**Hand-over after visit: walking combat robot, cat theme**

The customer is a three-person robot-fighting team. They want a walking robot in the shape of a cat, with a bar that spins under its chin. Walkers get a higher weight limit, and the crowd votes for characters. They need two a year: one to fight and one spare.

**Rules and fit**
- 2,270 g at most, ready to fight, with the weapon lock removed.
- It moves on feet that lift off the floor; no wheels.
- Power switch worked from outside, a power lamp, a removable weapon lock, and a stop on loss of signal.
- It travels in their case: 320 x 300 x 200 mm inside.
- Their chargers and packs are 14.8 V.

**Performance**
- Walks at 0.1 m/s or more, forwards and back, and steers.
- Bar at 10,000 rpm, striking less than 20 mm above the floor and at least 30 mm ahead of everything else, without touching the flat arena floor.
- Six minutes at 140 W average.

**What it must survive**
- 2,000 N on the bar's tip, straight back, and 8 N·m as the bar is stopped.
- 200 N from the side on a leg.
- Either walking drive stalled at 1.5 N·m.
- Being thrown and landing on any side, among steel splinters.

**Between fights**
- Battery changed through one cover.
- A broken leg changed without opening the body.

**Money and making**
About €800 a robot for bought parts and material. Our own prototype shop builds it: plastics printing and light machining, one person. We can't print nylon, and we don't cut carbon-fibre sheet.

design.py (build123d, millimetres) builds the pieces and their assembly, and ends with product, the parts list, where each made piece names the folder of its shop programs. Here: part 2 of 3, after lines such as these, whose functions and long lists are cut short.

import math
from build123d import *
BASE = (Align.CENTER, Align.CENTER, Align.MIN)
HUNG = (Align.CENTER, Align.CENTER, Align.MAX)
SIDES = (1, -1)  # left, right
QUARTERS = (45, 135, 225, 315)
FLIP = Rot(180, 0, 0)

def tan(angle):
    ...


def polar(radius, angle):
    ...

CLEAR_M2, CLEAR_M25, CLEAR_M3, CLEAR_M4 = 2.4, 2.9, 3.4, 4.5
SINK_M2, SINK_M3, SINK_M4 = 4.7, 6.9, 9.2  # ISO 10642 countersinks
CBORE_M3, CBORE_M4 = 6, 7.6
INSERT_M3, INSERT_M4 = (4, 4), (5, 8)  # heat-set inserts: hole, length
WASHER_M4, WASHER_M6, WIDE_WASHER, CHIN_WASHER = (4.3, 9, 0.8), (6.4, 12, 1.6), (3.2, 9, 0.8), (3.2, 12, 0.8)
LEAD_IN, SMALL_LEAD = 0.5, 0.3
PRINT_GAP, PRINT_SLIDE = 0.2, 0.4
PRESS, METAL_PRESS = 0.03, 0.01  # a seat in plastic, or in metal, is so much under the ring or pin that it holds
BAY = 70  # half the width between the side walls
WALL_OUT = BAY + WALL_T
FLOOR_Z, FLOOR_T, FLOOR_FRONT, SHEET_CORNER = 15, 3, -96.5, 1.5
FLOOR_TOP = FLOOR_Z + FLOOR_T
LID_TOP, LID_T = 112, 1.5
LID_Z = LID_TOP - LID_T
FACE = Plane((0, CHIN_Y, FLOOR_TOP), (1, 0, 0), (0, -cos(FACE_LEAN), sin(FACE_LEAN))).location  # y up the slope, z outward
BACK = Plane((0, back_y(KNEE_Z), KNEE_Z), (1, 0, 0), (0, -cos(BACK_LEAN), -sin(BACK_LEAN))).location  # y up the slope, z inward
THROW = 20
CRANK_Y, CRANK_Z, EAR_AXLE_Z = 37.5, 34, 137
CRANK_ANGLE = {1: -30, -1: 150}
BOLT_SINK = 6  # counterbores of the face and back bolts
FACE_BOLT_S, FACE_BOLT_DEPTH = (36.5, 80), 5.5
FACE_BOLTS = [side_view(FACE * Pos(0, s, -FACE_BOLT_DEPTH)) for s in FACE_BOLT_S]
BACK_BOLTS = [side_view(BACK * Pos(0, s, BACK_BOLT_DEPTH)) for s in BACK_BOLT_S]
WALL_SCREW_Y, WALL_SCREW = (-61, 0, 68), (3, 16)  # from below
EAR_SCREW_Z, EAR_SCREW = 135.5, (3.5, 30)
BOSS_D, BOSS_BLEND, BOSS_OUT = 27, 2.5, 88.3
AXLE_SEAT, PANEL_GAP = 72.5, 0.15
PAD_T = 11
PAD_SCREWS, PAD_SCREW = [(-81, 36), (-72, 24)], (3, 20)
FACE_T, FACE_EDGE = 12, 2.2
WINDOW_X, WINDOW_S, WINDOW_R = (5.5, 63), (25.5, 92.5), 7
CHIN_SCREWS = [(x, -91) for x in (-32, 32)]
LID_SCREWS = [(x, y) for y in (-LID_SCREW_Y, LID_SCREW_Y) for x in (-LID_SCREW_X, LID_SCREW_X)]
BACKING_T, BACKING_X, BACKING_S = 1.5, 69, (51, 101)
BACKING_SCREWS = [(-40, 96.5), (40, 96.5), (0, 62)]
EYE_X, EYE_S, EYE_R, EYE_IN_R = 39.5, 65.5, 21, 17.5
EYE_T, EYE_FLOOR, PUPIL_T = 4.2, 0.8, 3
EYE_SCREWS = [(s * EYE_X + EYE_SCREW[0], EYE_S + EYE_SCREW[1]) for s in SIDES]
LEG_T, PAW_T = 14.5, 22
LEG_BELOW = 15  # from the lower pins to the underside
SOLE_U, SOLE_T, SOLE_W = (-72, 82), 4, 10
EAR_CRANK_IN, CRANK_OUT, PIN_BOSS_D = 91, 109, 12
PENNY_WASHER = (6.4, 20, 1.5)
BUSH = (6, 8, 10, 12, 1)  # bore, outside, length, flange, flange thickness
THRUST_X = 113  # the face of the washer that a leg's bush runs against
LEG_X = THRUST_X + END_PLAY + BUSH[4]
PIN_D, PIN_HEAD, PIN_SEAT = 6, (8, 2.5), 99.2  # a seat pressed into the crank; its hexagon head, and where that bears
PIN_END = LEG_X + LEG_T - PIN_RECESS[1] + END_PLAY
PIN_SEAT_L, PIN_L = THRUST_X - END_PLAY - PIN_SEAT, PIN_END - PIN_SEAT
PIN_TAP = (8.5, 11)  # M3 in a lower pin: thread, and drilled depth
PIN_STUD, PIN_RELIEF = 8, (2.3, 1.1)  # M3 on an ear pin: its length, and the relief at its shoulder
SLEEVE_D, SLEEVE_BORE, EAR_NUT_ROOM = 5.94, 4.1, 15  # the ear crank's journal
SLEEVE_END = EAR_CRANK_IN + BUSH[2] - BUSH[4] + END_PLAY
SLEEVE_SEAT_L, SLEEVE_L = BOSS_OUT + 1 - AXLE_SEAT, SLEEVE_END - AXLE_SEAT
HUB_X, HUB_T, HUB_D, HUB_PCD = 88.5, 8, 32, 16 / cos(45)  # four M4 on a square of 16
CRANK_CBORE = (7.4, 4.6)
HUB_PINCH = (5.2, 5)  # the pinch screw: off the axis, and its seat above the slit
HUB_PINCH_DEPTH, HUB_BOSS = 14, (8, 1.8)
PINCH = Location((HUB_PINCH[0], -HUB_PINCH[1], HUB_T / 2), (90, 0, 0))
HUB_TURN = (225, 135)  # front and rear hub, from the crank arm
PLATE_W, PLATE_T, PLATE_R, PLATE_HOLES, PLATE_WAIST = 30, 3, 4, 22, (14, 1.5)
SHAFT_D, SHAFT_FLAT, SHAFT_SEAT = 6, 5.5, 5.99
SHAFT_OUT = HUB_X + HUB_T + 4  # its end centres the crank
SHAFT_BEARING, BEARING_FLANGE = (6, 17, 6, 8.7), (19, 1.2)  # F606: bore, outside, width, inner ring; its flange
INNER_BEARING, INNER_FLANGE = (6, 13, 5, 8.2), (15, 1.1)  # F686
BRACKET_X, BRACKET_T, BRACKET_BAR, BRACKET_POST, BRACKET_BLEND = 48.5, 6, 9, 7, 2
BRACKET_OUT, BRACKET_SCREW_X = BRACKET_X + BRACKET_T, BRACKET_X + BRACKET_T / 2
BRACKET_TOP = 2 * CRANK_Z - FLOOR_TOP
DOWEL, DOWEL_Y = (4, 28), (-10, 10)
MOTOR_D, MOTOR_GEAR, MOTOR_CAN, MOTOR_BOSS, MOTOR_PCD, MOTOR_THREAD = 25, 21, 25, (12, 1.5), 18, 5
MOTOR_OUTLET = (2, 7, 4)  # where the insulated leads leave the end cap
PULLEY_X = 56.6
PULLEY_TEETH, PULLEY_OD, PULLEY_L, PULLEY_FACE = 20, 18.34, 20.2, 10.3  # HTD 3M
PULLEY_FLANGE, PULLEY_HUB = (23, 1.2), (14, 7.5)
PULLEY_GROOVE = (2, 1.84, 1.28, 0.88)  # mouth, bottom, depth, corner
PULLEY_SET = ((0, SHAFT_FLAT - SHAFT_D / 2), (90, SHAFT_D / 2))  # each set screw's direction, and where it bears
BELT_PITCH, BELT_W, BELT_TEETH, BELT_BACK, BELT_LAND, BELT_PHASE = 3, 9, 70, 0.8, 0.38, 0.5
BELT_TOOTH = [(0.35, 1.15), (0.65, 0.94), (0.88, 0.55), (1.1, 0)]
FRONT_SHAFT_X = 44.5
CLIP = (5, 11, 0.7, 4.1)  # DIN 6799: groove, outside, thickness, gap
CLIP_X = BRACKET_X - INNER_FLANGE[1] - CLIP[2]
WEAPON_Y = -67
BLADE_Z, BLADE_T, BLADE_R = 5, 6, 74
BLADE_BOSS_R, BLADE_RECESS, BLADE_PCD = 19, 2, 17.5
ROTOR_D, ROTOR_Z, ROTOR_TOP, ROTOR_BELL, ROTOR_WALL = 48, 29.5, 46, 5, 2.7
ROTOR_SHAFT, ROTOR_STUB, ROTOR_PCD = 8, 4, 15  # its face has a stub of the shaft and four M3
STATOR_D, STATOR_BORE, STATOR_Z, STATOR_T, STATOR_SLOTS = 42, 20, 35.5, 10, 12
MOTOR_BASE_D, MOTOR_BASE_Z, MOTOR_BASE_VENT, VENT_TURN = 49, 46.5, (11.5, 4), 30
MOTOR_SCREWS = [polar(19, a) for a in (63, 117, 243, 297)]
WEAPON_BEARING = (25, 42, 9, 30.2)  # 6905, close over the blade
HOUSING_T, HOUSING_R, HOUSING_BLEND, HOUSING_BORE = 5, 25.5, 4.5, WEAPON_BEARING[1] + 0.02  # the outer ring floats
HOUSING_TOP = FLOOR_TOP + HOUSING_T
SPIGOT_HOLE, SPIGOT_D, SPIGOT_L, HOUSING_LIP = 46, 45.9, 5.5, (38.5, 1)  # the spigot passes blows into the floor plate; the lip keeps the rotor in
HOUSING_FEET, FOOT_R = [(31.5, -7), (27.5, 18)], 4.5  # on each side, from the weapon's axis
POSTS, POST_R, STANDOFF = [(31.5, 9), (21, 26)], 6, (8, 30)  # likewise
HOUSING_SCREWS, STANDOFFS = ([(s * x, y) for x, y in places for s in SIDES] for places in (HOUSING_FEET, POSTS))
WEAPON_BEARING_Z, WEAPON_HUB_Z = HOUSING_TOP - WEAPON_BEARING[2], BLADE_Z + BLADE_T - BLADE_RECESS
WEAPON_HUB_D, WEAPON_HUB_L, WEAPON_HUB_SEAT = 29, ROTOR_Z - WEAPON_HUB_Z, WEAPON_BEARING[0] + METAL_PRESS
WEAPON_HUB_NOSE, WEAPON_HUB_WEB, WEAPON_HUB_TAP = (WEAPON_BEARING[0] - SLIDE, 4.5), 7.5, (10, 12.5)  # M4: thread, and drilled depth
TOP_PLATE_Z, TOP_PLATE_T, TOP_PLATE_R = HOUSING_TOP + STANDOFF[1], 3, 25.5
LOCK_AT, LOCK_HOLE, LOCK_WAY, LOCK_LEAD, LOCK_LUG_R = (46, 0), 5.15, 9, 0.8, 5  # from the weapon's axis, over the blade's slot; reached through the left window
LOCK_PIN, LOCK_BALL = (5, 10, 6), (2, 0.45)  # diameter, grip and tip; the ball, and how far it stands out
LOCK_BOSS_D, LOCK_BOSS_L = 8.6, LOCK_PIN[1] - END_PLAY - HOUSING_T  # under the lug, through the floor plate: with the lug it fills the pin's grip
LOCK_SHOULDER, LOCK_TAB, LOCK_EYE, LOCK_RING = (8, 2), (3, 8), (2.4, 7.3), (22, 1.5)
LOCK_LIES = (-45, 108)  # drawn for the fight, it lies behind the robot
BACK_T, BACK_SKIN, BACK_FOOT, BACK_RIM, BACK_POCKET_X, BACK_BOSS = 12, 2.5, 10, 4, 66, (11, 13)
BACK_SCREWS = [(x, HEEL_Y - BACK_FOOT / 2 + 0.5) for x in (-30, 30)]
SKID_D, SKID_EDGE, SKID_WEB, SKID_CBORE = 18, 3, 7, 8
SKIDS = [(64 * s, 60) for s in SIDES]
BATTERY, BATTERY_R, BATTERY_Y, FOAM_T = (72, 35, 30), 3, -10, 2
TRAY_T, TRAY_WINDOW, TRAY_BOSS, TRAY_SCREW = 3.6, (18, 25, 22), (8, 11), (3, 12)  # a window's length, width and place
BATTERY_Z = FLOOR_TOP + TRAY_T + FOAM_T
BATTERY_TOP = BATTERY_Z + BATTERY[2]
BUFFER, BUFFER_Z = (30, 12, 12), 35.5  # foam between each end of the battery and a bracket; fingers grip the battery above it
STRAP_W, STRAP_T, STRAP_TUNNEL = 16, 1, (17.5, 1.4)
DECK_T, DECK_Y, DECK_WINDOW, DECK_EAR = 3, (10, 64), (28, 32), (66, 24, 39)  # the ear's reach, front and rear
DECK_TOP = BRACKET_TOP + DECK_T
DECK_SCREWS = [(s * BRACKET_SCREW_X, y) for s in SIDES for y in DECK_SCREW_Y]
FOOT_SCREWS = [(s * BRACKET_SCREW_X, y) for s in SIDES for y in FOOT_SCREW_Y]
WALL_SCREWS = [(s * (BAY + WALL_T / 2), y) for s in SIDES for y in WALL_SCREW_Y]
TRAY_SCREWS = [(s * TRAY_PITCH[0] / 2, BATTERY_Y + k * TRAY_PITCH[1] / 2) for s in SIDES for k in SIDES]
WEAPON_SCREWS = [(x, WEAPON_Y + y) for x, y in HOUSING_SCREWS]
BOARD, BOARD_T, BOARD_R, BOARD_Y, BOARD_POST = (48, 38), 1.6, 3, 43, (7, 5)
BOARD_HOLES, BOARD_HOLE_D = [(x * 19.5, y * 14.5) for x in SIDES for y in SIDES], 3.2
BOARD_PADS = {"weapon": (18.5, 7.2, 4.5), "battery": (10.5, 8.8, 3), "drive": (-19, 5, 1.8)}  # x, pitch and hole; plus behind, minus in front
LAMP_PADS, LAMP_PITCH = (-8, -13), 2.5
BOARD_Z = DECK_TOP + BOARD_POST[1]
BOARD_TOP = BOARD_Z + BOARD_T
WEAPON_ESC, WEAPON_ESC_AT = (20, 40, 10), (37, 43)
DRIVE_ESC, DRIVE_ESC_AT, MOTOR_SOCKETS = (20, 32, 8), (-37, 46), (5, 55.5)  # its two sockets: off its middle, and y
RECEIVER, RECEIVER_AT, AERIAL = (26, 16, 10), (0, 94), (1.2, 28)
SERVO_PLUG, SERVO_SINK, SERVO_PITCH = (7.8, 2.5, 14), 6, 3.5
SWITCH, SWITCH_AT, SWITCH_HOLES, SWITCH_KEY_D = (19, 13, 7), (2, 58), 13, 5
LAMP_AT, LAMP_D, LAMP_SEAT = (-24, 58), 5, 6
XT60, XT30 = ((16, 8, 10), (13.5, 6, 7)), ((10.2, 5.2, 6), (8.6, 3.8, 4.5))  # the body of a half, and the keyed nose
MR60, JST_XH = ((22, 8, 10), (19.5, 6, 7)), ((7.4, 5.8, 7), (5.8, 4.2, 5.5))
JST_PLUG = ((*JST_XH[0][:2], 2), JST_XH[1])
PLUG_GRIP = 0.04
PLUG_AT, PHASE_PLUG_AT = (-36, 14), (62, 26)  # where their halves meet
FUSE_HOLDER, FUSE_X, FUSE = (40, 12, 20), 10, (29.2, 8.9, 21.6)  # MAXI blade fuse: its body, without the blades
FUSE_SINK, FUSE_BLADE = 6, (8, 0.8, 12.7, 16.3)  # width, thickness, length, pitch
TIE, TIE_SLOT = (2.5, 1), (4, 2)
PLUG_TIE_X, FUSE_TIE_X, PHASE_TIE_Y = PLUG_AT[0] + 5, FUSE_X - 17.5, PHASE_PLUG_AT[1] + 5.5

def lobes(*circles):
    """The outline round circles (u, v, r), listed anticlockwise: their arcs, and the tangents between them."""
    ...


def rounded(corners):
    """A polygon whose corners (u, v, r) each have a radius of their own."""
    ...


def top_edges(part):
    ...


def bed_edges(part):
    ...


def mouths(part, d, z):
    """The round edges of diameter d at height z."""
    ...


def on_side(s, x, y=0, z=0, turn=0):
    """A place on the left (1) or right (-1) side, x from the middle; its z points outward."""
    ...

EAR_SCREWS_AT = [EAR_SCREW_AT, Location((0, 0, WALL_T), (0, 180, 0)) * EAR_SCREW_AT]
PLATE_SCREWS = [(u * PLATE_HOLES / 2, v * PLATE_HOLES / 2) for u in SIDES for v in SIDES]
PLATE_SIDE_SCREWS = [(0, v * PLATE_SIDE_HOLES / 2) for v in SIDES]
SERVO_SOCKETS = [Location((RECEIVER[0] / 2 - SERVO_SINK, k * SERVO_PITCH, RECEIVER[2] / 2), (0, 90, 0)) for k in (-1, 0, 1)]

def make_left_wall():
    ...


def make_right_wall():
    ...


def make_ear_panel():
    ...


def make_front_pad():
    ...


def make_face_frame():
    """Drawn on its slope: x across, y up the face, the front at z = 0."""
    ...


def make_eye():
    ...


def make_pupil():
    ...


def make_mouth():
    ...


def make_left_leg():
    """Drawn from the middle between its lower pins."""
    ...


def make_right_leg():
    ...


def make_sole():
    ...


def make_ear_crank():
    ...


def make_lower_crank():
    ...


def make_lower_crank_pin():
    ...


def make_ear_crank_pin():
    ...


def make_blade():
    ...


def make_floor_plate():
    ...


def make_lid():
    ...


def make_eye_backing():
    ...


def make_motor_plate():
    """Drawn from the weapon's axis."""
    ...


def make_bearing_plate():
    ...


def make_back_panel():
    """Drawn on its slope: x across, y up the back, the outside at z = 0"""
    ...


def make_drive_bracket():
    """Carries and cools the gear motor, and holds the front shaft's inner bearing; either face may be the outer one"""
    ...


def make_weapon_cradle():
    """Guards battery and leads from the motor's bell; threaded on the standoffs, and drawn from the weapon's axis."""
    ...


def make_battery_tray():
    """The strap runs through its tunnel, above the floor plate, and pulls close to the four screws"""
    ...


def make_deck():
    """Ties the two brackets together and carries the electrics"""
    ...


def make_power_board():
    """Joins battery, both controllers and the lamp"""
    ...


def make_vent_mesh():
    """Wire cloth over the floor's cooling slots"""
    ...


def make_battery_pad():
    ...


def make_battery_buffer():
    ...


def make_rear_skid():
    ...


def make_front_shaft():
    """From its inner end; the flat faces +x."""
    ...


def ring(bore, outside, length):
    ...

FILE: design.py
def make_ear_sleeve():
    """Pressed into the ear panel; the axle's screw and nut clamp it alone, and the ear crank runs on its outer end."""
    with BuildPart() as sleeve:
        Cylinder(PIN_D / 2, SLEEVE_SEAT_L, align=BASE)
        Cylinder(SLEEVE_D / 2, SLEEVE_L, align=BASE)
        Hole(SLEEVE_BORE / 2)
    return sleeve.part


def make_weapon_hub():
    """From the blade up: nose, seat of a 6905, and the collar that is screwed to the motor's bell."""
    (nose, nose_l), shoulder = WEAPON_HUB_NOSE, HOUSING_TOP - WEAPON_HUB_Z
    with BuildPart() as hub:
        Cylinder(nose / 2, nose_l, align=BASE)
        with Locations((0, 0, nose_l)):
            Cylinder(WEAPON_HUB_SEAT / 2, shoulder - nose_l, align=BASE)
        with Locations((0, 0, shoulder)):
            Cylinder(WEAPON_HUB_D / 2, WEAPON_HUB_L - shoulder, align=BASE)
        with Locations((0, 0, WEAPON_HUB_L)):
            Hole((ROTOR_SHAFT + METAL_PRESS) / 2, ROTOR_STUB + 1)
        chamfer([*bed_edges(hub), *top_edges(hub), *mouths(hub, ROTOR_SHAFT + METAL_PRESS, WEAPON_HUB_L)], SMALL_LEAD)
        with Locations(FLIP):
            with PolarLocations(ROTOR_PCD / 2, 4):
                CounterBoreHole(CLEAR_M3 / 2, CBORE_M3 / 2, WEAPON_HUB_L - WEAPON_HUB_WEB)
            with PolarLocations(BLADE_PCD / 2, 4, 45):
                CounterBoreHole(3.3 / 2, 4 / 2, *WEAPON_HUB_TAP)
    return hub.part


def housing_outline():
    """A ring with an ear on each side; the left one reaches out to the lock."""
    foot, post, root = (*HOUSING_FEET[0], FOOT_R), (*POSTS[1], POST_R), (HOUSING_R / 2, HOUSING_FEET[0][1], FOOT_R)
    with BuildSketch(mode=Mode.PRIVATE) as outline:
        Circle(HOUSING_R)
        add(lobes(root, foot, (*LOCK_AT, LOCK_LUG_R), post))
        add(lobes(*[(-x, y, r) for x, y, r in (post, (*POSTS[0], POST_R), foot, root)]))
        fillet(outline.vertices().filter_by(lambda v: abs(math.hypot(v.X, v.Y) - HOUSING_R) < 0.01), HOUSING_BLEND)
    return outline.sketch


def make_bearing_housing():
    """The foot of the whole weapon, drawn from its axis on the floor plate"""
    with BuildPart() as housing:
        extrude(housing_outline(), amount=HOUSING_T)
        Cylinder(SPIGOT_D / 2, SPIGOT_L, align=HUNG)
        chamfer(bed_edges(housing), LEAD_IN)
        with Locations(LOCK_AT):
            Cylinder(LOCK_BOSS_D / 2, LOCK_BOSS_L, align=HUNG)
        chamfer(mouths(housing, LOCK_BOSS_D, -LOCK_BOSS_L), LEAD_IN)
        with Locations((0, 0, HOUSING_T)):
            CounterBoreHole(HOUSING_LIP[0] / 2, HOUSING_BORE / 2, HOUSING_T + SPIGOT_L - HOUSING_LIP[1])  # seat of a 6905
            with Locations(LOCK_AT):
                CounterSinkHole(LOCK_HOLE / 2, LOCK_HOLE / 2 + LOCK_LEAD, counter_sink_angle=90)
        chamfer(mouths(housing, HOUSING_BORE, HOUSING_T), LEAD_IN)
        with Locations(*HOUSING_SCREWS):
            Hole(3 / 2)
        with Locations(*[Pos(x, y) * FLIP for x, y in STANDOFFS]):
            CounterSinkHole(CLEAR_M4 / 2, SINK_M4 / 2, counter_sink_angle=90)
    return housing.part


# ================================================================ Bought units
def make_gearbox():
    with BuildPart() as box:
        Cylinder(MOTOR_D / 2, MOTOR_GEAR, align=HUNG)
        chamfer(box.edges().filter_by(GeomType.CIRCLE), 0.4)
        Cylinder(MOTOR_BOSS[0] / 2, MOTOR_BOSS[1], align=BASE)
        Hole(SHAFT_D / 2 + 0.05, MOTOR_THREAD)
        with PolarLocations(MOTOR_PCD / 2, 4, 45):
            Hole(2 / 2, MOTOR_THREAD)
    return box.part


def make_drive_motor():
    end = -MOTOR_GEAR - MOTOR_CAN
    with BuildPart() as motor:
        with Locations((0, 0, end)):
            Cylinder(MOTOR_D / 2 - 0.3, MOTOR_CAN, align=BASE)
            fillet(bed_edges(motor), 0.8)
            Cylinder(3.5, 1.5, align=HUNG)
            with Locations((MOTOR_D / 2, 0, 1)):
                Box(*MOTOR_OUTLET, align=BASE)
    return motor.part


def make_motor_shaft():
    length = SHAFT_OUT - BRACKET_X
    with BuildPart() as shaft:
        with Locations((0, 0, -MOTOR_THREAD)):
            Cylinder(SHAFT_D / 2, length + MOTOR_THREAD, align=BASE)
        chamfer(top_edges(shaft), 0.4)
        with Locations((SHAFT_FLAT - SHAFT_D / 2, 0, MOTOR_THREAD)):
            Box(SHAFT_D, SHAFT_D, length, align=(Align.MIN, Align.CENTER, Align.MIN), mode=Mode.SUBTRACT)
    return shaft.part


def make_pulley():
    mouth, bottom, depth, corner = PULLEY_GROOVE
    with BuildSketch(mode=Mode.PRIVATE) as groove:
        Polygon((0.3, mouth / 2), (-depth, bottom / 2), (-depth, -bottom / 2), (0.3, -mouth / 2), align=None)
        fillet(groove.vertices().sort_by(Axis.X)[:2], corner)
    with BuildPart() as pulley:
        Cylinder(PULLEY_HUB[0] / 2, PULLEY_HUB[1], align=BASE)
        with Locations((0, 0, PULLEY_HUB[1]), (0, 0, PULLEY_L - PULLEY_FLANGE[1])):
            Cylinder(PULLEY_FLANGE[0] / 2, PULLEY_FLANGE[1], align=BASE)
        with BuildSketch(Plane.XY.offset(PULLEY_HUB[1] + PULLEY_FLANGE[1])):
            Circle(PULLEY_OD / 2)
            with PolarLocations(PULLEY_OD / 2, PULLEY_TEETH):
                add(groove.sketch, mode=Mode.SUBTRACT)
        extrude(amount=PULLEY_FACE)
        Hole(SHAFT_D / 2)
        with Locations(*[Location((0, 0, PULLEY_HUB[1] / 2), (0, 0, turn)) * Rot(0, 90, 0) for turn in (0, 90)]):
            Cylinder(3 / 2, PULLEY_HUB[0], align=BASE, mode=Mode.SUBTRACT)
    return pulley.part


def make_belt():
    radius, centres = PULLEY_TEETH * BELT_PITCH / (2 * math.pi), 2 * CRANK_Y
    half = BELT_TEETH * BELT_PITCH / 2

    def at(run, rise):  # clockwise along the pitch line from the top of the first pulley
        lap, run = divmod(run, half)
        bend = max(run - centres, 0) / radius
        u, v = min(run, centres) + (radius + rise) * math.sin(bend), (radius + rise) * math.cos(bend)
        return (centres - u, -v) if lap % 2 else (u, v)

    tooth = [(-u, h) for u, h in BELT_TOOTH[::-1]] + BELT_TOOTH
    with BuildPart() as belt:
        with BuildSketch():
            with Locations((CRANK_Y, 0)):
                SlotCenterToCenter(centres, 2 * (radius + BELT_BACK))
            Polygon(*[at(k * BELT_PITCH + BELT_PHASE + u, -BELT_LAND - h) for k in range(BELT_TEETH) for u, h in tooth][::-1], align=None, mode=Mode.SUBTRACT)
        extrude(amount=BELT_W / 2, both=True)
    return belt.part


def make_clamping_hub(flat):
    """Its slit points along +x; the flat of a D bore lies opposite."""
    off, seat = HUB_PINCH
    with BuildPart() as hub:
        with BuildSketch():
            Circle(HUB_D / 2)
            with BuildSketch(mode=Mode.SUBTRACT):
                Circle(SHAFT_D / 2)
                if flat:
                    split(bisect_by=Plane.YZ.offset(SHAFT_D / 2 - SHAFT_FLAT))
            with Locations((off - 2.9, -seat)):
                Rectangle(HUB_D, HUB_D, align=(Align.MIN, Align.MAX), mode=Mode.SUBTRACT)
            Polygon((0, -0.4), (off + 2.5, -0.4), (off + 2.5, -seat), (off + 3.3, -seat), (off + 3.3, 0.4), (0, 0.4), align=None, mode=Mode.SUBTRACT)
            with PolarLocations(HUB_PCD / 2, 4):
                Circle(4 / 2, mode=Mode.SUBTRACT)
        extrude(amount=HUB_T)
        with BuildSketch():  # its boss bears on the inner ring of the bearing
            Circle(HUB_BOSS[0] / 2)
            Circle(SHAFT_D / 2 + 0.05, mode=Mode.SUBTRACT)
        extrude(amount=-HUB_BOSS[1])
        with Locations(PINCH):
            CounterBoreHole(3 / 2, 3.3 / 2, seat, HUB_PINCH_DEPTH)
    return hub.part


def make_motor_base():
    """The weapon motor's red end, as it hangs under its plate; its two bearings lie in the tube."""
    shaft, tube = ROTOR_SHAFT / 2 + 0.03, STATOR_BORE / 2
    with BuildPart() as base:
        with BuildSketch(Plane.XZ):
            Polygon((shaft, STATOR_Z), (tube, STATOR_Z), (tube, STATOR_Z + STATOR_T), (14, STATOR_Z + STATOR_T), (14, MOTOR_BASE_Z),
                    (MOTOR_BASE_D / 2, MOTOR_BASE_Z), (MOTOR_BASE_D / 2, TOP_PLATE_Z - 1), (MOTOR_BASE_D / 2 - 1, TOP_PLATE_Z),
                    (tube - 2, TOP_PLATE_Z), (tube - 2, TOP_PLATE_Z - 2), (shaft, TOP_PLATE_Z - 2), align=None)
        revolve(axis=Axis.Z)
        with Locations((0, 0, TOP_PLATE_Z)):
            with PolarLocations(MOTOR_BASE_D / 2 - 4, 6, VENT_TURN):
                Box(11, *MOTOR_BASE_VENT, align=HUNG, mode=Mode.SUBTRACT)
            with PolarLocations(MOTOR_BASE_D / 2 - 6, 6, VENT_TURN):
                Box(7, MOTOR_BASE_VENT[0], TOP_PLATE_Z - MOTOR_BASE_Z, align=HUNG, mode=Mode.SUBTRACT)
            with Locations(*MOTOR_SCREWS):
                Hole(4 / 2, TOP_PLATE_Z - MOTOR_BASE_Z)
    return base.part


def make_motor_stator():
    with BuildPart() as stator:
        with BuildSketch(Plane.XY.offset(STATOR_Z)):
            Circle(STATOR_D / 2)
            Circle(STATOR_BORE / 2, mode=Mode.SUBTRACT)
            with PolarLocations(STATOR_D / 2 - 3, STATOR_SLOTS):
                Rectangle(10, 1.4, mode=Mode.SUBTRACT)
        extrude(amount=STATOR_T)
    return stator.part


def make_motor_rotor():
    """Bell and shaft, with the ring that keeps the shaft in its bearings."""
    bell, rim, shaft, end = ROTOR_Z + ROTOR_BELL, ROTOR_D / 2, ROTOR_SHAFT / 2, TOP_PLATE_Z - 1.9
    with BuildPart() as rotor:
        with BuildSketch(Plane.XZ):
            Polygon((0, ROTOR_Z - ROTOR_STUB), (shaft, ROTOR_Z - ROTOR_STUB), (shaft, ROTOR_Z), (rim - 0.5, ROTOR_Z), (rim, ROTOR_Z + 0.5), (rim, ROTOR_TOP),
                    (rim - ROTOR_WALL, ROTOR_TOP), (rim - ROTOR_WALL, bell), (shaft + 1.5, bell), (shaft + 1.5, STATOR_Z - 0.1), (shaft, STATOR_Z - 0.1),
                    (shaft, end), (shaft + 1.5, end), (shaft + 1.5, end + 1), (0, end + 1), align=None)
        revolve(axis=Axis.Z)
        chamfer(bed_edges(rotor), SMALL_LEAD)
        with Locations((0, 0, ROTOR_Z)), PolarLocations(ROTOR_PCD / 2, 4):
            Cylinder(3 / 2, ROTOR_BELL, align=BASE, mode=Mode.SUBTRACT)
    return rotor.part


def make_lock_pin():
    """From under its shoulder, which seats on the housing's lug; the ball catches under the lug's boss."""
    (d, grip, tip), (ball, proud), (thickness, height) = LOCK_PIN, LOCK_BALL, LOCK_TAB
    with BuildPart() as pin:
        Cylinder(d / 2, LOCK_SHOULDER[1] + height, align=BASE)
        Box(thickness, d, LOCK_SHOULDER[1] + height, align=BASE, mode=Mode.INTERSECT)
        with Locations(Location((0, 0, LOCK_EYE[1]), (0, 90, 0))):
            Hole(LOCK_EYE[0] / 2)
        Cylinder(LOCK_SHOULDER[0] / 2, LOCK_SHOULDER[1], align=BASE)
        Cylinder(d / 2, grip + tip, align=HUNG)
        chamfer(bed_edges(pin), 0.75)
        with Locations((d / 2 + proud - ball / 2, 0, -grip - ball / 2)):
            Sphere(ball / 2)
    return pin.part


def make_lock_ring():
    radius = (LOCK_RING[0] - LOCK_RING[1]) / 2
    with BuildPart() as loop:
        with Locations(Location((0, 0, LOCK_EYE[1] + radius), (90, 0, 0))):
            Torus(radius, LOCK_RING[1] / 2)
    return loop.part


def block(size, radius):
    """A sleeved or cased unit, standing on z = 0."""
    with BuildPart() as unit:
        Box(*size, align=BASE)
        fillet(unit.edges().filter_by(Axis.X if size[0] > size[1] else Axis.Y), radius)
    return unit.part


def keyed(width, depth):
    """The section of a plug: its cut corners let it mate one way only; on an XT60 or XT30 they stand at the minus pole."""
    with BuildSketch(mode=Mode.PRIVATE) as section:
        Rectangle(width, depth)
        chamfer(section.vertices().group_by(Axis.X)[0], depth / 3)
    return section.sketch


def make_servo_plug(under=0):
    with BuildPart(mode=Mode.PRIVATE) as plug:
        extrude(keyed(SERVO_PLUG[0], SERVO_PLUG[1] - under), amount=SERVO_PLUG[2])
    return plug.part


def make_receiver():
    with BuildPart() as receiver:
        add(block(RECEIVER, 1))
        with Locations(Location((-RECEIVER[0] / 2, 0, RECEIVER[2] / 2), (0, -90, 0))):
            Cylinder(AERIAL[0] / 2, AERIAL[1], align=BASE)
        with Locations(*SERVO_SOCKETS):
            add(make_servo_plug(PLUG_GRIP), mode=Mode.SUBTRACT)
    return receiver.part


def make_strap():
    half = BATTERY[1] / 2
    with BuildPart() as strap:
        with BuildSketch(Plane.YZ):
            for grow, mode in ((STRAP_T, Mode.ADD), (0, Mode.SUBTRACT)):
                u, low, high = half + grow, FLOOR_TOP + STRAP_TUNNEL[1] - grow, BATTERY_TOP + grow
                add(rounded([(-u, low, grow), (u, low, grow), (u, high, BATTERY_R + grow), (-u, high, BATTERY_R + grow)]), mode=mode)
        extrude(amount=STRAP_W / 2, both=True)
    return strap.part


def make_power_switch():
    with BuildPart() as switch:
        Box(*SWITCH, align=BASE)
        with GridLocations(SWITCH_HOLES, 1, 2, 1):
            Hole(2 / 2, 5)
        with BuildSketch():
            RegularPolygon(2.4 / 2, 6, major_radius=False)  # 3/32 inch key
        extrude(amount=3, mode=Mode.SUBTRACT)
        with Locations((0, 0, SWITCH[2])), GridLocations(SWITCH_HOLES, 1, 2, 1):
            Box(3.5, 0.8, 3, align=BASE)
    return switch.part


def plug_half(kind, nose, pads=None):
    """One half of a plug pair, from the face where they meet; on a board, its two pins stand in the pads' holes."""
    body, (width, depth, length) = kind
    with BuildPart() as half:
        Box(*body, align=HUNG)
        if nose:
            extrude(keyed(width, depth), amount=length)
        else:
            extrude(keyed(width, depth - PLUG_GRIP), amount=-length, mode=Mode.SUBTRACT)
        if pads:
            with Locations((0, 0, -body[2])), GridLocations(pads[1], 1, 2, 1):
                Cylinder(pads[2] / 2 - 0.1, 2 * BOARD_T, align=HUNG)
    return half.part


def make_fuse(under=0):
    """From the underside of its body."""
    width, thickness, length, pitch = FUSE_BLADE
    with BuildPart() as fuse:
        Box(*FUSE, align=BASE)
        with GridLocations(pitch, 1, 2, 1):
            Box(width, thickness - under, length, align=HUNG)
    return fuse.part


def make_fuse_holder():
    with BuildPart() as holder:
        Box(*FUSE_HOLDER, align=BASE)
        with Locations((0, 0, FUSE_HOLDER[2] - FUSE_SINK)):
            add(make_fuse(PLUG_GRIP), mode=Mode.SUBTRACT)
    return holder.part


def cable_tie(depth, held):
    """Round the deck's edge and what stands on it."""
    (width, thickness), height = TIE, DECK_T + held
    with BuildPart() as tie:
        with BuildSketch(Plane.YZ), Locations((0, height / 2)):
            RectangleRounded(depth + 2 * thickness, height + 2 * thickness, thickness)
            Rectangle(depth, height, mode=Mode.SUBTRACT)
        extrude(amount=width / 2, both=True)
        with Locations((0, 0, height)):
            Box(4.5, 4.5, 3.5, align=BASE)
    return tie.part


def make_lamp():
    with BuildPart() as lamp:
        Cylinder(LAMP_D / 2, 6.1, align=BASE)
        with Locations((0, 0, 6.1)):
            Sphere(LAMP_D / 2)
        Cylinder(2.9, 1, align=BASE)
        Box(3, 0.5, 4, align=HUNG)
    return lamp.part


# ================================================================ Standard parts
CAP_HEADS = {2: (3.8, 1.5), 3: (5.5, 2.5), 4: (7, 3)}  # head, key
BUTTON_HEADS = {2: (3.5, 1.3, 1.3), 2.5: (4.7, 1.3, 1.5), 3: (5.7, 1.65, 2), 4: (7.6, 2.2, 2.5)}  # head, height, key
PAN_HEADS = {2.2: (4.2, 1.8), 2.9: (5.5, 2.4), 3: (5.6, 2.4)}
NUTS = {2.5: (5, 2, 2), 3: (5.5, 2.4, 4), 4: (7, 3.2, 5)}  # across flats, hexagon, overall


def screw(d, length, head, key=0, cross=0, point=0):
    """A screw from its head's half section; it bears at z = 0, and has a hexagon socket or a cross recess."""
    top = head[-1][1]
    tip = [(0.1 * d, -length), (d / 2, point - length)] if point else [(0.38 * d, -length), (d / 2, 0.12 * d - length)]
    with BuildPart(mode=Mode.PRIVATE) as part:
        with BuildSketch(Plane.XZ):
            Polygon((0, -length), *tip, *head, (0, top), align=None)
        revolve(axis=Axis.Z)
        if key or cross:
            with BuildSketch(Plane.XY.offset(top)):
                if key:
                    RegularPolygon(key / 2, 6, major_radius=False)
                else:
                    Rectangle(cross, cross / 4.5)
                    Rectangle(cross / 4.5, cross)
            extrude(amount=-min(0.45 * d, length / 2), mode=Mode.SUBTRACT)
    return part.part


def cap_screw(d, length):
    head, key = CAP_HEADS[d]
    return screw(d, length, [(d / 2, 0), (head / 2, 0), (head / 2, 0.9 * d), (head / 2 - 0.1 * d, d)], key)


def button_screw(d, length):
    head, height, key = BUTTON_HEADS[d]
    return screw(d, length, [(d / 2, 0), (head / 2, 0), (head / 2, 0.15 * height), (0.45 * head, 0.45 * height), (0.35 * head, 0.8 * height), (0.22 * head, height)], key)


def sunk_screw(d, length):
    return screw(d, length, [(d / 2, -0.62 * d), (1.12 * d, 0)], BUTTON_HEADS[d][2])


def pan_screw(d, length, point=0):
    head, height = PAN_HEADS[d]
    return screw(d, length, [(d / 2, 0), (head / 2, 0), (head / 2, 0.5 * height), (0.44 * head, 0.82 * height), (0.32 * head, height)], cross=0.55 * head, point=point)


def tapping_screw(d, length):
    return pan_screw(d, length, 0.8 * d)


def sunk_tapping_screw(d, length):
    return screw(d, length, [(d / 2, -d / 2), (d, 0)], cross=1.1 * d, point=1.2 * d)


def set_screw(d, length):
    return screw(d, length, [(d / 2, 0)], d / 2)


def nut(d):
    flats, hexagon, overall = NUTS[d]
    with BuildPart() as part:
        with BuildSketch():
            RegularPolygon(flats / 2, 6, major_radius=False)
        extrude(amount=hexagon)
        if overall > hexagon:  # the collar round its nylon ring
            Cylinder(0.47 * flats, overall, align=BASE)
            chamfer(top_edges(part), 0.5)
        Hole(d / 2)
    return part.part


def insert(d, size):
    with BuildPart() as part:
        Cylinder(size[0] / 2, size[1], align=HUNG)
        Hole(d / 2)
    return part.part


def make_e_clip():
    groove, outside, thickness, gap = CLIP
    with BuildPart() as clip:
        with BuildSketch():
            Circle(outside / 2)
            Circle(groove / 2, mode=Mode.SUBTRACT)
            Polygon((0, gap / 2), (groove / 2, gap / 2), (outside / 2, groove / 2 + 0.5), (outside / 2, -groove / 2 - 0.5), (groove / 2, -gap / 2), (0, -gap / 2), align=None, mode=Mode.SUBTRACT)
        extrude(amount=thickness)
    return clip.part


def dowel(d, length):
    with BuildPart() as pin:
        Cylinder(d / 2, length, align=BASE)
        chamfer(pin.edges().filter_by(GeomType.CIRCLE), 0.1 * d)
    return pin.part


def make_bush():
    """From under its flange."""
    bore, outside, length, flange, thickness = BUSH
    with BuildPart() as bush:
        Cylinder(outside / 2, length - thickness, align=HUNG)
        chamfer(bed_edges(bush), LEAD_IN, LEAD_IN * tan(30), reference=bush.faces().filter_by(GeomType.CYLINDER)[0])
        Cylinder(flange / 2, thickness, align=BASE)
        Hole(bore / 2)
        chamfer(mouths(bush, bore, thickness), 0.3 * thickness)
        fillet(top_edges(bush), 0.2 * thickness)
    return bush.part


def inner_ring(size):
    return ring(size[0], size[3], size[2])


def outer_ring(size, flange=None):
    """With balls and shields, which stand a little below its faces."""
    bore, outside, width, inner = size
    with BuildPart() as part:
        Cylinder(outside / 2, width, align=BASE)
        if flange:
            Cylinder(flange[0] / 2, flange[1], align=BASE)
        Hole(inner / 2 + 0.1)
        with Locations((0, 0, 0), (0, 0, width)):
            Cylinder(outside / 2 - 0.14 * (outside - bore), 0.6, mode=Mode.SUBTRACT)
    return part.part


if __name__ == "__main__":
    # ---- Where things stand
    LOWER = [(s, k) for s in SIDES for k in (0, 1)]  # left front, left rear, right front, right rear
    FRONT, REAR = LOWER[::2], LOWER[1::2]
    PINS = LOWER + [(s, 2) for s in SIDES]  # 2 is the ear
    AXES = [(-CRANK_Y, CRANK_Z), (CRANK_Y, CRANK_Z), (0, EAR_AXLE_Z)]

    def axis(s, k, x, turn=0):
        return on_side(s, x, *AXES[k], turn)

    def crank(s, k, x):
        return axis(s, k, x, CRANK_ANGLE[s])

    def pin(s, k, x):
        return crank(s, k, x) * Pos(THROW, 0)

    def hub(s, k, x=HUB_X):
        return crank(s, k, x) * Rot(0, 0, HUB_TURN[k])

    def shaft(s, k, x):
        return hub(s, k, x) * Rot(0, 0, 180)

    def leg(s, x=LEG_X):
        return on_side(s, x, 0, CRANK_Z) * Pos(*polar(THROW, CRANK_ANGLE[s]))

    def weapon(z, x=0, y=0):
        return Pos(x, WEAPON_Y + y, z)

    def under(x, y, lower=0):
        return Pos(x, y, FLOOR_Z - lower) * FLIP

    def on_face(x, y, z=0):
        return FACE * Pos(x, y, z)

    def on_back(x, y, z=0):
        return BACK * Pos(x, y, z)

    def pulley_screw(place, turn, seat):
        return place * Location((0, 0, PULLEY_HUB[1] / 2), (0, 0, turn)) * Location((seat + 4, 0, 0), (0, 90, 0))

    def ear_screw(s, k):
        """The front (0) or rear (1) one; the right wall mirrors the left."""
        return on_side(1, BAY if s > 0 else -WALL_OUT) * EAR_SCREWS_AT[k]

    def on_board(name, z):
        return Location((BOARD_PADS[name][0], BOARD_Y, BOARD_TOP + z), (0, 0, 90))

    SHAFT_BEARINGS = [axis(s, k, WALL_OUT + PLATE_T + BEARING_FLANGE[1]) * FLIP for s, k in LOWER]  # their flanges pass side blows to the plates
    INNER_BEARINGS = [axis(s, k, BRACKET_X - INNER_FLANGE[1]) for s, k in FRONT]
    GEAR_MOTORS = [axis(s, k, BRACKET_X, 90 - 90 * s) for s, k in REAR]  # leads to the rear

    PULLEYS = [shaft(s, k, PULLEY_X + PULLEY_L) * FLIP for s, k in LOWER]
    LOCK = Location((*LOCK_LIES, LOCK_SHOULDER[0] / 2), (0, 90, 90))
    RECEIVER_PLACE = on_side(1, -BAY, *RECEIVER_AT)
    WEAPON_ESC_TOP, DRIVE_ESC_TOP = DECK_TOP + WEAPON_ESC[2], DECK_TOP + DRIVE_ESC[2]
    # where the halves of each plug pair meet; z points to the half that is pulled off
    PLUGS = Location((*PLUG_AT, DECK_TOP + XT60[0][0] / 2), (0, -90, 0))
    PHASE_PLUGS = Location((*PHASE_PLUG_AT, DECK_TOP + MR60[0][0] / 2), (90, 0, 90))
    WEAPON_PLUGS, DRIVE_PLUGS = on_board("weapon", XT60[0][2]), on_board("drive", XT30[0][2])
    MOTOR_PLUGS = [Location((DRIVE_ESC_AT[0] + s * MOTOR_SOCKETS[0], MOTOR_SOCKETS[1], DRIVE_ESC_TOP + XT30[0][2]), (0, 0, 90)) for s in SIDES]
    LAMP_PLUGS = Pos(LAMP_PADS[0], BOARD_Y + LAMP_PADS[1], BOARD_TOP + JST_XH[0][2])
    SINK_2, SINK_3, SINK_4 = ((sink - 2.24 * d) / 2 for sink, d in ((SINK_M2, 2), (SINK_M3, 3), (SINK_M4, 4)))  # how far the heads lie below the face
    SINK_WOOD = SINK_M3 / 2 - WALL_SCREW[0]

    ear_panel, front_pad, eye, pupil, sole, skid = make_ear_panel(), make_front_pad(), make_eye(), make_pupil(), make_sole(), make_rear_skid()
    bracket, bearing_plate, front_shaft = make_drive_bracket(), make_bearing_plate(), make_front_shaft()
    ear_crank, lower_crank, bush = make_ear_crank(), make_lower_crank(), make_bush()
    gearbox, drive_motor, motor_shaft = make_gearbox(), make_drive_motor(), make_motor_shaft()
    pulley, belt = make_pulley(), make_belt()

    def copies(shape, places):
        return [place * shape for place in places]

    assembly = Compound(children=[
        Pos(0, 0, FLOOR_Z) * make_floor_plate(),  # Floor plate-1
        on_side(1, BAY) * make_left_wall(),  # Left wall-1
        on_side(-1, BAY) * make_right_wall(),  # Right wall-1
        *copies(ear_panel, [on_side(1, BAY), on_side(-1, BAY)]),  # Ear panel
        *copies(front_pad, [on_side(1, WALL_OUT), on_side(1, -WALL_OUT - PAD_T)]),  # Front pad
        *copies(skid, [Pos(x, y) for x, y in SKIDS]),  # Rear skid
        FACE * make_face_frame(),  # Face frame-1
        on_face(0, 0, -FACE_T - BACKING_T) * make_eye_backing(),  # Eye backing-1
        *copies(eye, [on_face(s * EYE_X, EYE_S, -FACE_T) for s in SIDES]),  # Eye
        *copies(pupil, [on_face(s * EYE_X, EYE_S, EYE_FLOOR - FACE_T) for s in SIDES]),  # Pupil
        FACE * make_mouth(),  # Mouth-1
        BACK * make_back_panel(),  # Back panel-1
        Pos(0, 0, LID_Z) * make_lid(),  # Lid-1
        Pos(0, CRANK_Y, FLOOR_TOP) * make_vent_mesh(),  # Vent mesh-1
        # leg drives
        *copies(bracket, [on_side(1, BRACKET_X, 0, CRANK_Z), on_side(1, -BRACKET_OUT, 0, CRANK_Z)]),  # Drive bracket
        *copies(dowel(*DOWEL), [on_side(s, BRACKET_X, y, CRANK_Z) for s in SIDES for y in DOWEL_Y]),  # Dowel
        *copies(gearbox, GEAR_MOTORS),  # Drive gearbox
        *copies(drive_motor, GEAR_MOTORS),  # Drive motor
        *copies(motor_shaft, [shaft(s, k, BRACKET_X) for s, k in REAR]),  # Gearbox shaft
        *copies(front_shaft, [shaft(s, k, FRONT_SHAFT_X) for s, k in FRONT]),  # Front shaft
        *copies(pulley, PULLEYS),  # Pulley
        *copies(set_screw(3, 4), [pulley_screw(place, *at) for place in PULLEYS for at in PULLEY_SET]),  # Pulley set screw, thread lock
        *copies(make_e_clip(), [axis(s, k, CLIP_X) for s, k in FRONT]),  # Shaft clip
        *copies(belt, [on_side(s, PULLEY_X + PULLEY_FLANGE[1] + PULLEY_FACE / 2, -s * CRANK_Y, CRANK_Z) for s in SIDES]),  # Belt
        *copies(inner_ring(INNER_BEARING), INNER_BEARINGS),  # Bracket bearing inner
        *copies(outer_ring(INNER_BEARING, INNER_FLANGE), INNER_BEARINGS),  # Bracket bearing outer
        *copies(inner_ring(SHAFT_BEARING), SHAFT_BEARINGS),  # Shaft bearing inner
        *copies(outer_ring(SHAFT_BEARING, BEARING_FLANGE), SHAFT_BEARINGS),  # Shaft bearing outer
        *copies(bearing_plate, [axis(s, k, WALL_OUT) for s, k in LOWER]),  # Bearing plate
        *copies(make_clamping_hub(False), [hub(s, k) for s, k in FRONT]),  # Front clamping hub
        *copies(make_clamping_hub(True), [hub(s, k) for s, k in REAR]),  # Rear clamping hub
        *copies(lower_crank, [crank(s, k, HUB_X + HUB_T) for s, k in LOWER]),  # Lower crank
        *copies(ear_crank, [crank(s, 2, EAR_CRANK_IN) for s in SIDES]),  # Ear crank
        *copies(bush, [axis(s, 2, EAR_CRANK_IN) * FLIP for s in SIDES]),  # Ear bush
        *copies(make_ear_sleeve(), [axis(s, 2, AXLE_SEAT) for s in SIDES]),  # Ear sleeve
        *copies(ring(*PENNY_WASHER), [axis(s, 2, BOSS_OUT) for s in SIDES]),  # Axle washer
        *copies(cap_screw(4, 35), [axis(s, 2, AXLE_SEAT) * FLIP for s in SIDES]),  # Ear axle
        *copies(ring(*WASHER_M4), [axis(s, 2, SLEEVE_END) for s in SIDES]),  # Nut washer
        *copies(nut(4), [axis(s, 2, SLEEVE_END + WASHER_M4[2]) for s in SIDES]),  # Axle nut
        # legs
        leg(1) * make_left_leg(),  # Left leg-1
        leg(-1) * make_right_leg(),  # Right leg-1
        *copies(sole, [leg(s) * Location((s * sum(SOLE_U) / 2, -LEG_BELOW, LEG_T / 2), (90, 0, 0)) for s in SIDES]),  # Sole
        *copies(bush, [pin(s, k, LEG_X) * FLIP for s, k in PINS]),  # Leg bush
        *copies(make_lower_crank_pin(), [pin(s, k, PIN_SEAT) for s, k in LOWER]),  # Lower crank pin
        *copies(make_ear_crank_pin(), [pin(s, 2, PIN_SEAT) for s in SIDES]),  # Ear crank pin
        *copies(ring(*WASHER_M6), [pin(s, k, THRUST_X - WASHER_M6[2]) for s, k in PINS]),  # Thrust washer
        *copies(ring(*WIDE_WASHER), [pin(s, k, PIN_END) for s, k in PINS]),  # Pin washer
        *copies(button_screw(3, 8), [pin(s, k, PIN_END + WIDE_WASHER[2]) for s, k in LOWER]),  # Pin screw, thread lock
        *copies(nut(3), [pin(s, 2, PIN_END + WIDE_WASHER[2]) for s in SIDES]),  # Pin nut
        # weapon
        weapon(FLOOR_TOP) * make_bearing_housing(),  # Bearing housing-1
        weapon(HOUSING_TOP) * make_weapon_cradle(),  # Weapon cradle-1
        weapon(TOP_PLATE_Z) * make_motor_plate(),  # Motor plate-1
        *copies(ring(4, *STANDOFF), [weapon(HOUSING_TOP, x, y) for x, y in STANDOFFS]),  # Standoff
        weapon(0) * make_motor_base(),  # Weapon motor base-1
        weapon(0) * make_motor_stator(),  # Weapon motor stator-1
        weapon(0) * make_motor_rotor(),  # Weapon motor rotor-1
        weapon(WEAPON_BEARING_Z) * inner_ring(WEAPON_BEARING),  # Weapon bearing inner-1
        weapon(WEAPON_BEARING_Z) * outer_ring(WEAPON_BEARING),  # Weapon bearing outer-1
        weapon(WEAPON_HUB_Z) * make_weapon_hub(),  # Weapon hub-1
        weapon(BLADE_Z) * make_blade(),  # Blade-1
        LOCK * make_lock_pin(),  # Weapon lock pin-1
        LOCK * make_lock_ring(),  # Weapon lock ring-1
        # electrics
        Pos(0, 0, BRACKET_TOP) * make_deck(),  # Deck-1
        Pos(0, BOARD_Y, BOARD_Z) * make_power_board(),  # Power board-1
        Pos(*WEAPON_ESC_AT, DECK_TOP) * block(WEAPON_ESC, 2),  # Weapon controller-1
        Pos(*DRIVE_ESC_AT, DECK_TOP) * block(DRIVE_ESC, 2),  # Drive controller-1
        RECEIVER_PLACE * make_receiver(),  # Receiver-1
        *copies(make_servo_plug(), [RECEIVER_PLACE * socket for socket in SERVO_SOCKETS]),  # Servo plug
        on_back(*SWITCH_AT, BACK_SKIN) * make_power_switch(),  # Power switch-1
        on_back(*LAMP_AT, LAMP_SEAT + 1) * FLIP * make_lamp(),  # Power lamp-1
        PLUGS * plug_half(XT60, False),  # Battery socket-1
        PLUGS * FLIP * plug_half(XT60, True),  # Battery plug-1
        WEAPON_PLUGS * plug_half(XT60, True, BOARD_PADS["weapon"]),  # Weapon supply socket-1
        WEAPON_PLUGS * FLIP * plug_half(XT60, False),  # Weapon supply plug-1
        DRIVE_PLUGS * plug_half(XT30, True, BOARD_PADS["drive"]),  # Drive supply socket-1
        DRIVE_PLUGS * FLIP * plug_half(XT30, False),  # Drive supply plug-1
        *copies(plug_half(XT30, True), MOTOR_PLUGS),  # Motor socket
        *copies(plug_half(XT30, False), [place * FLIP for place in MOTOR_PLUGS]),  # Motor plug
        PHASE_PLUGS * plug_half(MR60, True),  # Phase socket-1
        PHASE_PLUGS * FLIP * plug_half(MR60, False),  # Phase plug-1
        LAMP_PLUGS * plug_half(JST_XH, False),  # Lamp socket-1
        LAMP_PLUGS * FLIP * plug_half(JST_PLUG, True),  # Lamp plug-1
        Pos(FUSE_X, DECK_Y[0] + FUSE_HOLDER[1] / 2, DECK_TOP) * make_fuse_holder(),  # Fuse holder-1
        Pos(FUSE_X, DECK_Y[0] + FUSE_HOLDER[1] / 2, DECK_TOP + FUSE_HOLDER[2] - FUSE_SINK) * make_fuse(),  # Fuse-1
        Pos(PLUG_TIE_X, PLUG_AT[1], BRACKET_TOP) * cable_tie(XT60[0][1], XT60[0][0]),  # Plug tie-1
        Pos(FUSE_TIE_X, DECK_Y[0] + FUSE_HOLDER[1] / 2, BRACKET_TOP) * cable_tie(*FUSE_HOLDER[1:]),  # Fuse tie-1
        Location((PHASE_PLUG_AT[0], PHASE_TIE_Y, BRACKET_TOP), (0, 0, 90)) * cable_tie(MR60[0][1], MR60[0][0]),  # Phase tie-1
        Pos(0, BATTERY_Y, FLOOR_TOP) * make_battery_tray(),  # Battery tray-1
        Pos(0, BATTERY_Y, FLOOR_TOP + TRAY_T) * make_battery_pad(),  # Battery pad-1
        *copies(make_battery_buffer(), [on_side(s, BRACKET_X, BATTERY_Y, BUFFER_Z) * FLIP for s in SIDES]),  # Battery buffer
        Pos(0, BATTERY_Y, BATTERY_Z) * block(BATTERY, BATTERY_R),  # Battery-1
        Pos(0, BATTERY_Y) * make_strap(),  # Battery strap-1
        # screws
        *copies(tapping_screw(2.9, 13), [under(x, y) for x, y in BACK_SCREWS]),  # Floor screw
        *copies(sunk_tapping_screw(*WALL_SCREW), [under(x, y, -SINK_WOOD) for x, y in WALL_SCREWS]),  # Wall screw
        *copies(sunk_tapping_screw(*TRAY_SCREW), [under(x, y, -SINK_WOOD) for x, y in TRAY_SCREWS]),  # Tray screw
        *copies(sunk_screw(3, 10), [under(x, y, -SINK_3) for x, y in FOOT_SCREWS]),  # Bracket screw, thread lock
        *copies(tapping_screw(2.9, 13), [axis(s, k, WALL_OUT + PLATE_T) * Pos(u, v) for s, k in LOWER for u, v in PLATE_SCREWS]),  # Plate screw
        *copies(tapping_screw(2.2, 9.5), [axis(s, k, WALL_OUT + PLATE_T) * Pos(u, v) for s, k in LOWER for u, v in PLATE_SIDE_SCREWS]),  # Small plate screw
        *copies(sunk_tapping_screw(*PAD_SCREW), [on_side(s, WALL_OUT + PAD_T - PRINT_GAP / 2, y, z) for s in SIDES for y, z in PAD_SCREWS]),  # Pad screw
        *copies(sunk_tapping_screw(*EAR_SCREW), [ear_screw(s, k) for s in SIDES for k in (0, 1)]),  # Ear screw
        *copies(cap_screw(4, 25), [on_side(s, WALL_OUT - BOLT_SINK, y, z) for s in SIDES for y, z in FACE_BOLTS]),  # Face bolt
        *copies(nut(4), [on_face(s * WINDOW_X[1], at, -FACE_BOLT_DEPTH) * Rot(0, -s * 90, 90) for s in SIDES for at in FACE_BOLT_S]),  # Face nut
        *copies(cap_screw(4, 14), [on_side(s, WALL_OUT - BOLT_SINK, y, z) for s in SIDES for y, z in BACK_BOLTS]),  # Back bolt, nylon patch
        *copies(insert(4, INSERT_M4), [on_side(s, BAY, y, z) for s in SIDES for y, z in BACK_BOLTS]),  # Insert M4
        *copies(insert(3, INSERT_M3), [Pos(x, y, LID_Z) for x, y in LID_SCREWS] + [Pos(x, y, FLOOR_TOP) * FLIP for x, y in CHIN_SCREWS]),  # Insert M3
        *copies(ring(*WIDE_WASHER), [Pos(x, y, LID_TOP) for x, y in LID_SCREWS]),  # Lid washer
        *copies(pan_screw(3, 6), [Pos(x, y, LID_TOP + WIDE_WASHER[2]) for x, y in LID_SCREWS]),  # Lid screw, nylon patch
        *copies(ring(*CHIN_WASHER), [under(x, y) for x, y in CHIN_SCREWS]),  # Chin washer
        *copies(button_screw(3, 8), [under(x, y, CHIN_WASHER[2]) for x, y in CHIN_SCREWS]),  # Chin screw, nylon patch
        *copies(tapping_screw(2.2, 6.5), [on_face(x, y, -FACE_T - BACKING_T) * FLIP for x, y in BACKING_SCREWS]),  # Backing screw
        *copies(button_screw(2.5, 8), [on_face(x, y, EYE_FLOOR + PUPIL_T - FACE_T) for x, y in EYE_SCREWS]),  # Eye screw, nylon patch
        *copies(nut(2.5), [on_face(x, y, -FACE_T - BACKING_T) * FLIP for x, y in EYE_SCREWS]),  # Eye nut
        *copies(cap_screw(4, 16), [under(x, y, SKID_WEB) for x, y in SKIDS]),  # Skid screw
        *copies(nut(4), [Pos(x, y, FLOOR_TOP) for x, y in SKIDS]),  # Skid nut
        *copies(sunk_screw(2, 10), [axis(s, k, BRACKET_OUT - SINK_2) * Pos(*polar(MOTOR_PCD / 2, a)) for s, k in REAR for a in QUARTERS]),  # Gearbox screw, thread lock
        *copies(cap_screw(3, 12), [hub(s, k) * PINCH for s, k in LOWER]),  # Pinch screw, thread lock
        *copies(cap_screw(4, 14), [crank(s, k, CRANK_OUT - CRANK_CBORE[1]) * Pos(*polar(HUB_PCD / 2, a)) for s, k in LOWER for a in QUARTERS]),  # Crank screw, nylon patch
        *copies(sunk_screw(3, 8), [under(x, y, -SINK_3) for x, y in WEAPON_SCREWS]),  # Weapon foot screw, thread lock
        *copies(sunk_screw(4, 12), [weapon(FLOOR_TOP + SINK_4, x, y) * FLIP for x, y in STANDOFFS]),  # Standoff foot screw, thread lock
        *copies(button_screw(4, 10), [weapon(TOP_PLATE_Z + TOP_PLATE_T, x, y) for x, y in STANDOFFS]),  # Standoff screw, thread lock
        *copies(button_screw(4, 8), [weapon(TOP_PLATE_Z + TOP_PLATE_T, x, y) for x, y in MOTOR_SCREWS]),  # Motor screw, thread lock
        *copies(cap_screw(3, 12), [weapon(ROTOR_Z - WEAPON_HUB_WEB, *polar(ROTOR_PCD / 2, a - 45)) * FLIP for a in QUARTERS]),  # Hub screw, thread lock
        *copies(sunk_screw(4, 12), [weapon(BLADE_Z + SINK_4, *polar(BLADE_PCD / 2, a)) * FLIP for a in QUARTERS]),  # Blade screw, thread lock
        *copies(button_screw(3, 8), [Pos(x, y, DECK_TOP) for x, y in DECK_SCREWS]),  # Deck screw, nylon patch
        *copies(tapping_screw(2.9, 9.5), [Pos(x, BOARD_Y + y, BOARD_TOP) for x, y in BOARD_HOLES]),  # Board screw
        *copies(cap_screw(2, 6), [on_back(SWITCH_AT[0] + s * SWITCH_HOLES / 2, SWITCH_AT[1]) * FLIP for s in SIDES]),  # Switch screw, nylon patch
    ])

    # ---- Pieces
    PINK, WHITE, BLUE, BLACK = "#d9609f plastic", "#e6e6e2 plastic", "#1f5cab plastic", "#161618 plastic"
    CARBON = "phenolic laminate"
    FILAMENT = "PETG"
    GEAR_MOTOR = "planetary gear motor 25 mm, 14.8 V, 38:1, 300 rpm, 0.7 N m, 4 A, hardened shaft 6 x 52, with leads and suppression capacitors"
    OUTRUNNER = "brushless outrunner motor 4210, 800 KV, 14.8 V, 50 A, shaft 8, bell tapped 4 x M3 on 15"  # base with its two bearings, stator, and bell with its shaft
    PULLEY = "flanged pulley for a toothed belt, HTD 3M, 20 teeth, 9 wide, bore 6, tapped 2 x M3"
    F606, F686, B6905 = "flanged ball bearing F606ZZ 6 x 17 x 6", "flanged ball bearing F686ZZ 6 x 13 x 5", "ball bearing 6905ZZ 25 x 42 x 9"
    PLAIN_BUSH, LOCK_NAME = "flanged plain bush 6 x 8 x 10, flange 12, plastic", "detent pin 5 x 10 with ring, stainless, 12 kN double shear"
    PENNY, WIDE, YELLOW = "large or penny washer M6, 20 x 1.5, zinc steel", "large or penny washer ISO7093 M3, 9 x 0.8, zinc steel", "#e8c020 plastic"

    def made(name, material, finish, **more):
        return {name: {"folder": name.lower().replace(" ", "_"), "material": material, "finish": finish, **more}}

    def unit(name, sold_as, material, finish, grams, **more):
        return {name: {"bought": sold_as, "material": material, "finish": finish, "grams": grams, **more}}

    def standard(name, size, finish="zinc steel"):
        return {name: {"bought": size, "finish": finish}}

    def thread(d, start, end, male=False):
        return {"male": male, "d": d, "pitch": {2: 0.4, 3: 0.5, 4: 0.7}[d], "from": list(start), "to": list(end)}

    def tapped(d, places, z0, z1):
        return [thread(d, (x, y, z0), (x, y, z1)) for x, y in places]

    def radial(d, turn, z, r0, r1, male=False):
        return thread(d, (*polar(r0, turn), z), (*polar(r1, turn), z), male)

    def quarters(pcd, first=45):
        return [polar(pcd / 2, first + 90 * k) for k in range(4)]

    DARK = "blackened steel"
    HUB_THREADS = tapped(4, quarters(HUB_PCD, 0), 0, HUB_T) + [thread(3, (HUB_PINCH[0], 0.4, HUB_T / 2), (HUB_PINCH[0], HUB_PINCH_DEPTH - HUB_PINCH[1], HUB_T / 2))]
    pieces = {
        **made("Floor plate", CARBON, "#222325 plastic"),
        **made("Lid", CARBON, "#47484a plastic"),
        **made("Eye backing", CARBON, "#2c2d2c plastic"),
        **made("Motor plate", CARBON, "#333434 plastic"),
        **made("Bearing plate", CARBON, BLACK),
        **made("Left wall", FILAMENT, PINK),
        **made("Right wall", FILAMENT, PINK),
        **made("Ear panel", FILAMENT, WHITE),
        **made("Front pad", FILAMENT, PINK),
        **made("Face frame", FILAMENT, WHITE),
        **made("Eye", FILAMENT, "#d6d3c2 plastic"),
        **made("Pupil", FILAMENT, BLACK),
        **made("Mouth", FILAMENT, BLACK),
        **made("Back panel", FILAMENT, WHITE),
        **made("Battery tray", FILAMENT, BLACK),
        **made("Weapon cradle", FILAMENT, PINK),
        **made("Deck", FILAMENT, BLACK),
        **made("Lower crank", FILAMENT, PINK),
        **made("Ear crank", FILAMENT, PINK),
        **made("Left leg", FILAMENT, BLUE),
        **made("Right leg", FILAMENT, BLUE),
        **made("Sole", "rubber", "black rubber"),
        **made("Battery pad", "foam", "#303030 plastic"),
        **made("Battery buffer", "foam", "#303030 plastic"),
        **made("Rear skid", "HDPE", WHITE),
        **made("Drive bracket", "aluminium 6061-T6", "aluminium"),
        **made("Front shaft", "alloy steel 42CrMo4", "steel"),
        **made("Lower crank pin", "stainless steel 303", "stainless steel", threads=tapped(3, [(0, 0)], PIN_L, PIN_L - PIN_TAP[0])),
        **made("Ear crank pin", "stainless steel 303", "stainless steel", threads=[thread(3, (0, 0, PIN_L + PIN_RELIEF[1]), (0, 0, PIN_L + PIN_STUD), True)]),
        **made("Ear sleeve", "stainless steel 303", "stainless steel"),
        **made("Weapon hub", "aluminium 7075-T6", "aluminium"),
        **made("Bearing housing", "aluminium 6061-T6", "black anodised"),
        **made("Blade", "wear steel 450 HB", "#1f5cab paint"),
        **made("Power board", "FR4", "green"),
        **unit("Drive gearbox", GEAR_MOTOR, "steel", "steel", 46, threads=tapped(2, quarters(MOTOR_PCD), 0, -MOTOR_THREAD)),
        **unit("Drive motor", GEAR_MOTOR, "zinc steel", "grey zinc steel", 46),
        **unit("Gearbox shaft", GEAR_MOTOR, "alloy steel 42CrMo4", "steel", 12.2),
        **unit("Pulley", PULLEY, "aluminium 6061", "aluminium", 10.6, threads=[radial(3, turn, PULLEY_HUB[1] / 2, SHAFT_D / 2, PULLEY_HUB[0] / 2) for turn, seat in PULLEY_SET]),
        **unit("Belt", "timing belt round-tooth 3 mm pitch (HTD 3M), 9 wide, endless, 210 long, 70 teeth", "rubber", "black rubber", 4.1, flexible=True),
        **unit("Front clamping hub", "clamping hub 32 x 8, round bore 6, 4 x M4 on a square of 16", "aluminium 6061", "aluminium", 13, threads=HUB_THREADS),
        **unit("Rear clamping hub", "clamping hub 32 x 8, D bore 6, 4 x M4 on a square of 16", "aluminium 6061", "aluminium", 13, threads=HUB_THREADS),
        **unit("Shaft bearing inner", F606, "bearing steel", "steel", 1.4),
        **unit("Shaft bearing outer", F606, "bearing steel", "steel", 5.1),
        **unit("Bracket bearing inner", F686, "bearing steel", "steel", 0.8),
        **unit("Bracket bearing outer", F686, "bearing steel", "steel", 2.2),
        **unit("Weapon bearing inner", B6905, "bearing steel", "steel", 14),
        **unit("Weapon bearing outer", B6905, "bearing steel", "steel", 28),
        **unit("Leg bush", PLAIN_BUSH, "filled pa6 with solid lubricant", "dark grey plastic", 0.41),
        **unit("Ear bush", PLAIN_BUSH, "filled pa6 with solid lubricant", "dark grey plastic", 0.41),
        **unit("Axle washer", PENNY, "steel", "zinc steel", 3.3),
        **unit("Pin washer", WIDE, "steel", "zinc steel", 0.35),
        **unit("Lid washer", WIDE, "steel", "zinc steel", 0.35),
        **unit("Chin washer", "large or penny washer M3, 12 x 0.8, zinc steel", "steel", "zinc steel", 0.65),
        **unit("Standoff", "aluminium round spacer M4 x 30, threaded, outside 8", "aluminium 6061", "aluminium", 3.1, threads=tapped(4, [(0, 0)], 0, STANDOFF[1])),
        **unit("Weapon motor base", OUTRUNNER, "aluminium 7075", "#b3202a paint", 29, threads=tapped(4, MOTOR_SCREWS, TOP_PLATE_Z, MOTOR_BASE_Z)),
        **unit("Weapon motor stator", OUTRUNNER, "copper on silicon steel", "copper", 62),
        **unit("Weapon motor rotor", OUTRUNNER, "aluminium and steel", "black anodised", 67, threads=tapped(3, quarters(ROTOR_PCD, 0), ROTOR_Z, ROTOR_Z + ROTOR_BELL)),
        **unit("Weapon lock pin", LOCK_NAME, "stainless steel 304", "stainless steel", 4),
        **unit("Weapon lock ring", LOCK_NAME, "stainless steel 304", "stainless steel", 0.9),
        **unit("Battery", "lithium polymer battery pack 4S, 14.8 V, 1.0 Ah, 75C, with balance lead", "lithium polymer", "#2a3f6e plastic", 120),
        **unit("Battery strap", "hook-and-loop strap 16 x 200", "fabric", "black fabric", 3, flexible=True),
        **unit("Vent mesh", "stainless wire cloth, openings 0.5, wire 0.2, cut to 96 x 32", "stainless steel 304", "stainless steel", 2.2),
        **unit("Battery plug", "XT60 plug, female, 60 A", "PA6", YELLOW, 3.5),
        **unit("Battery socket", "XT60 plug, male, 60 A", "PA6", YELLOW, 3.5),
        **unit("Weapon supply socket", "XT60 plug for boards, upright, female, 60 A", "PA6", YELLOW, 3.5),
        **unit("Weapon supply plug", "XT60 plug, male, 60 A", "PA6", YELLOW, 3.5),
        **unit("Drive supply socket", "XT30 plug for boards, upright, female, 30 A", "PA6", YELLOW, 0.9),
        **unit("Drive supply plug", "XT30 plug, male, 30 A", "PA6", YELLOW, 0.9),
        **unit("Motor socket", "XT30 plug, female, 30 A", "PA6", YELLOW, 0.9),
        **unit("Motor plug", "XT30 plug, male, 30 A", "PA6", YELLOW, 0.9),
        **unit("Phase socket", "MR60 plug, 3 poles, female, 60 A", "PA6", YELLOW, 4.5),
        **unit("Phase plug", "MR60 plug, 3 poles, male, 60 A", "PA6", YELLOW, 4.5),
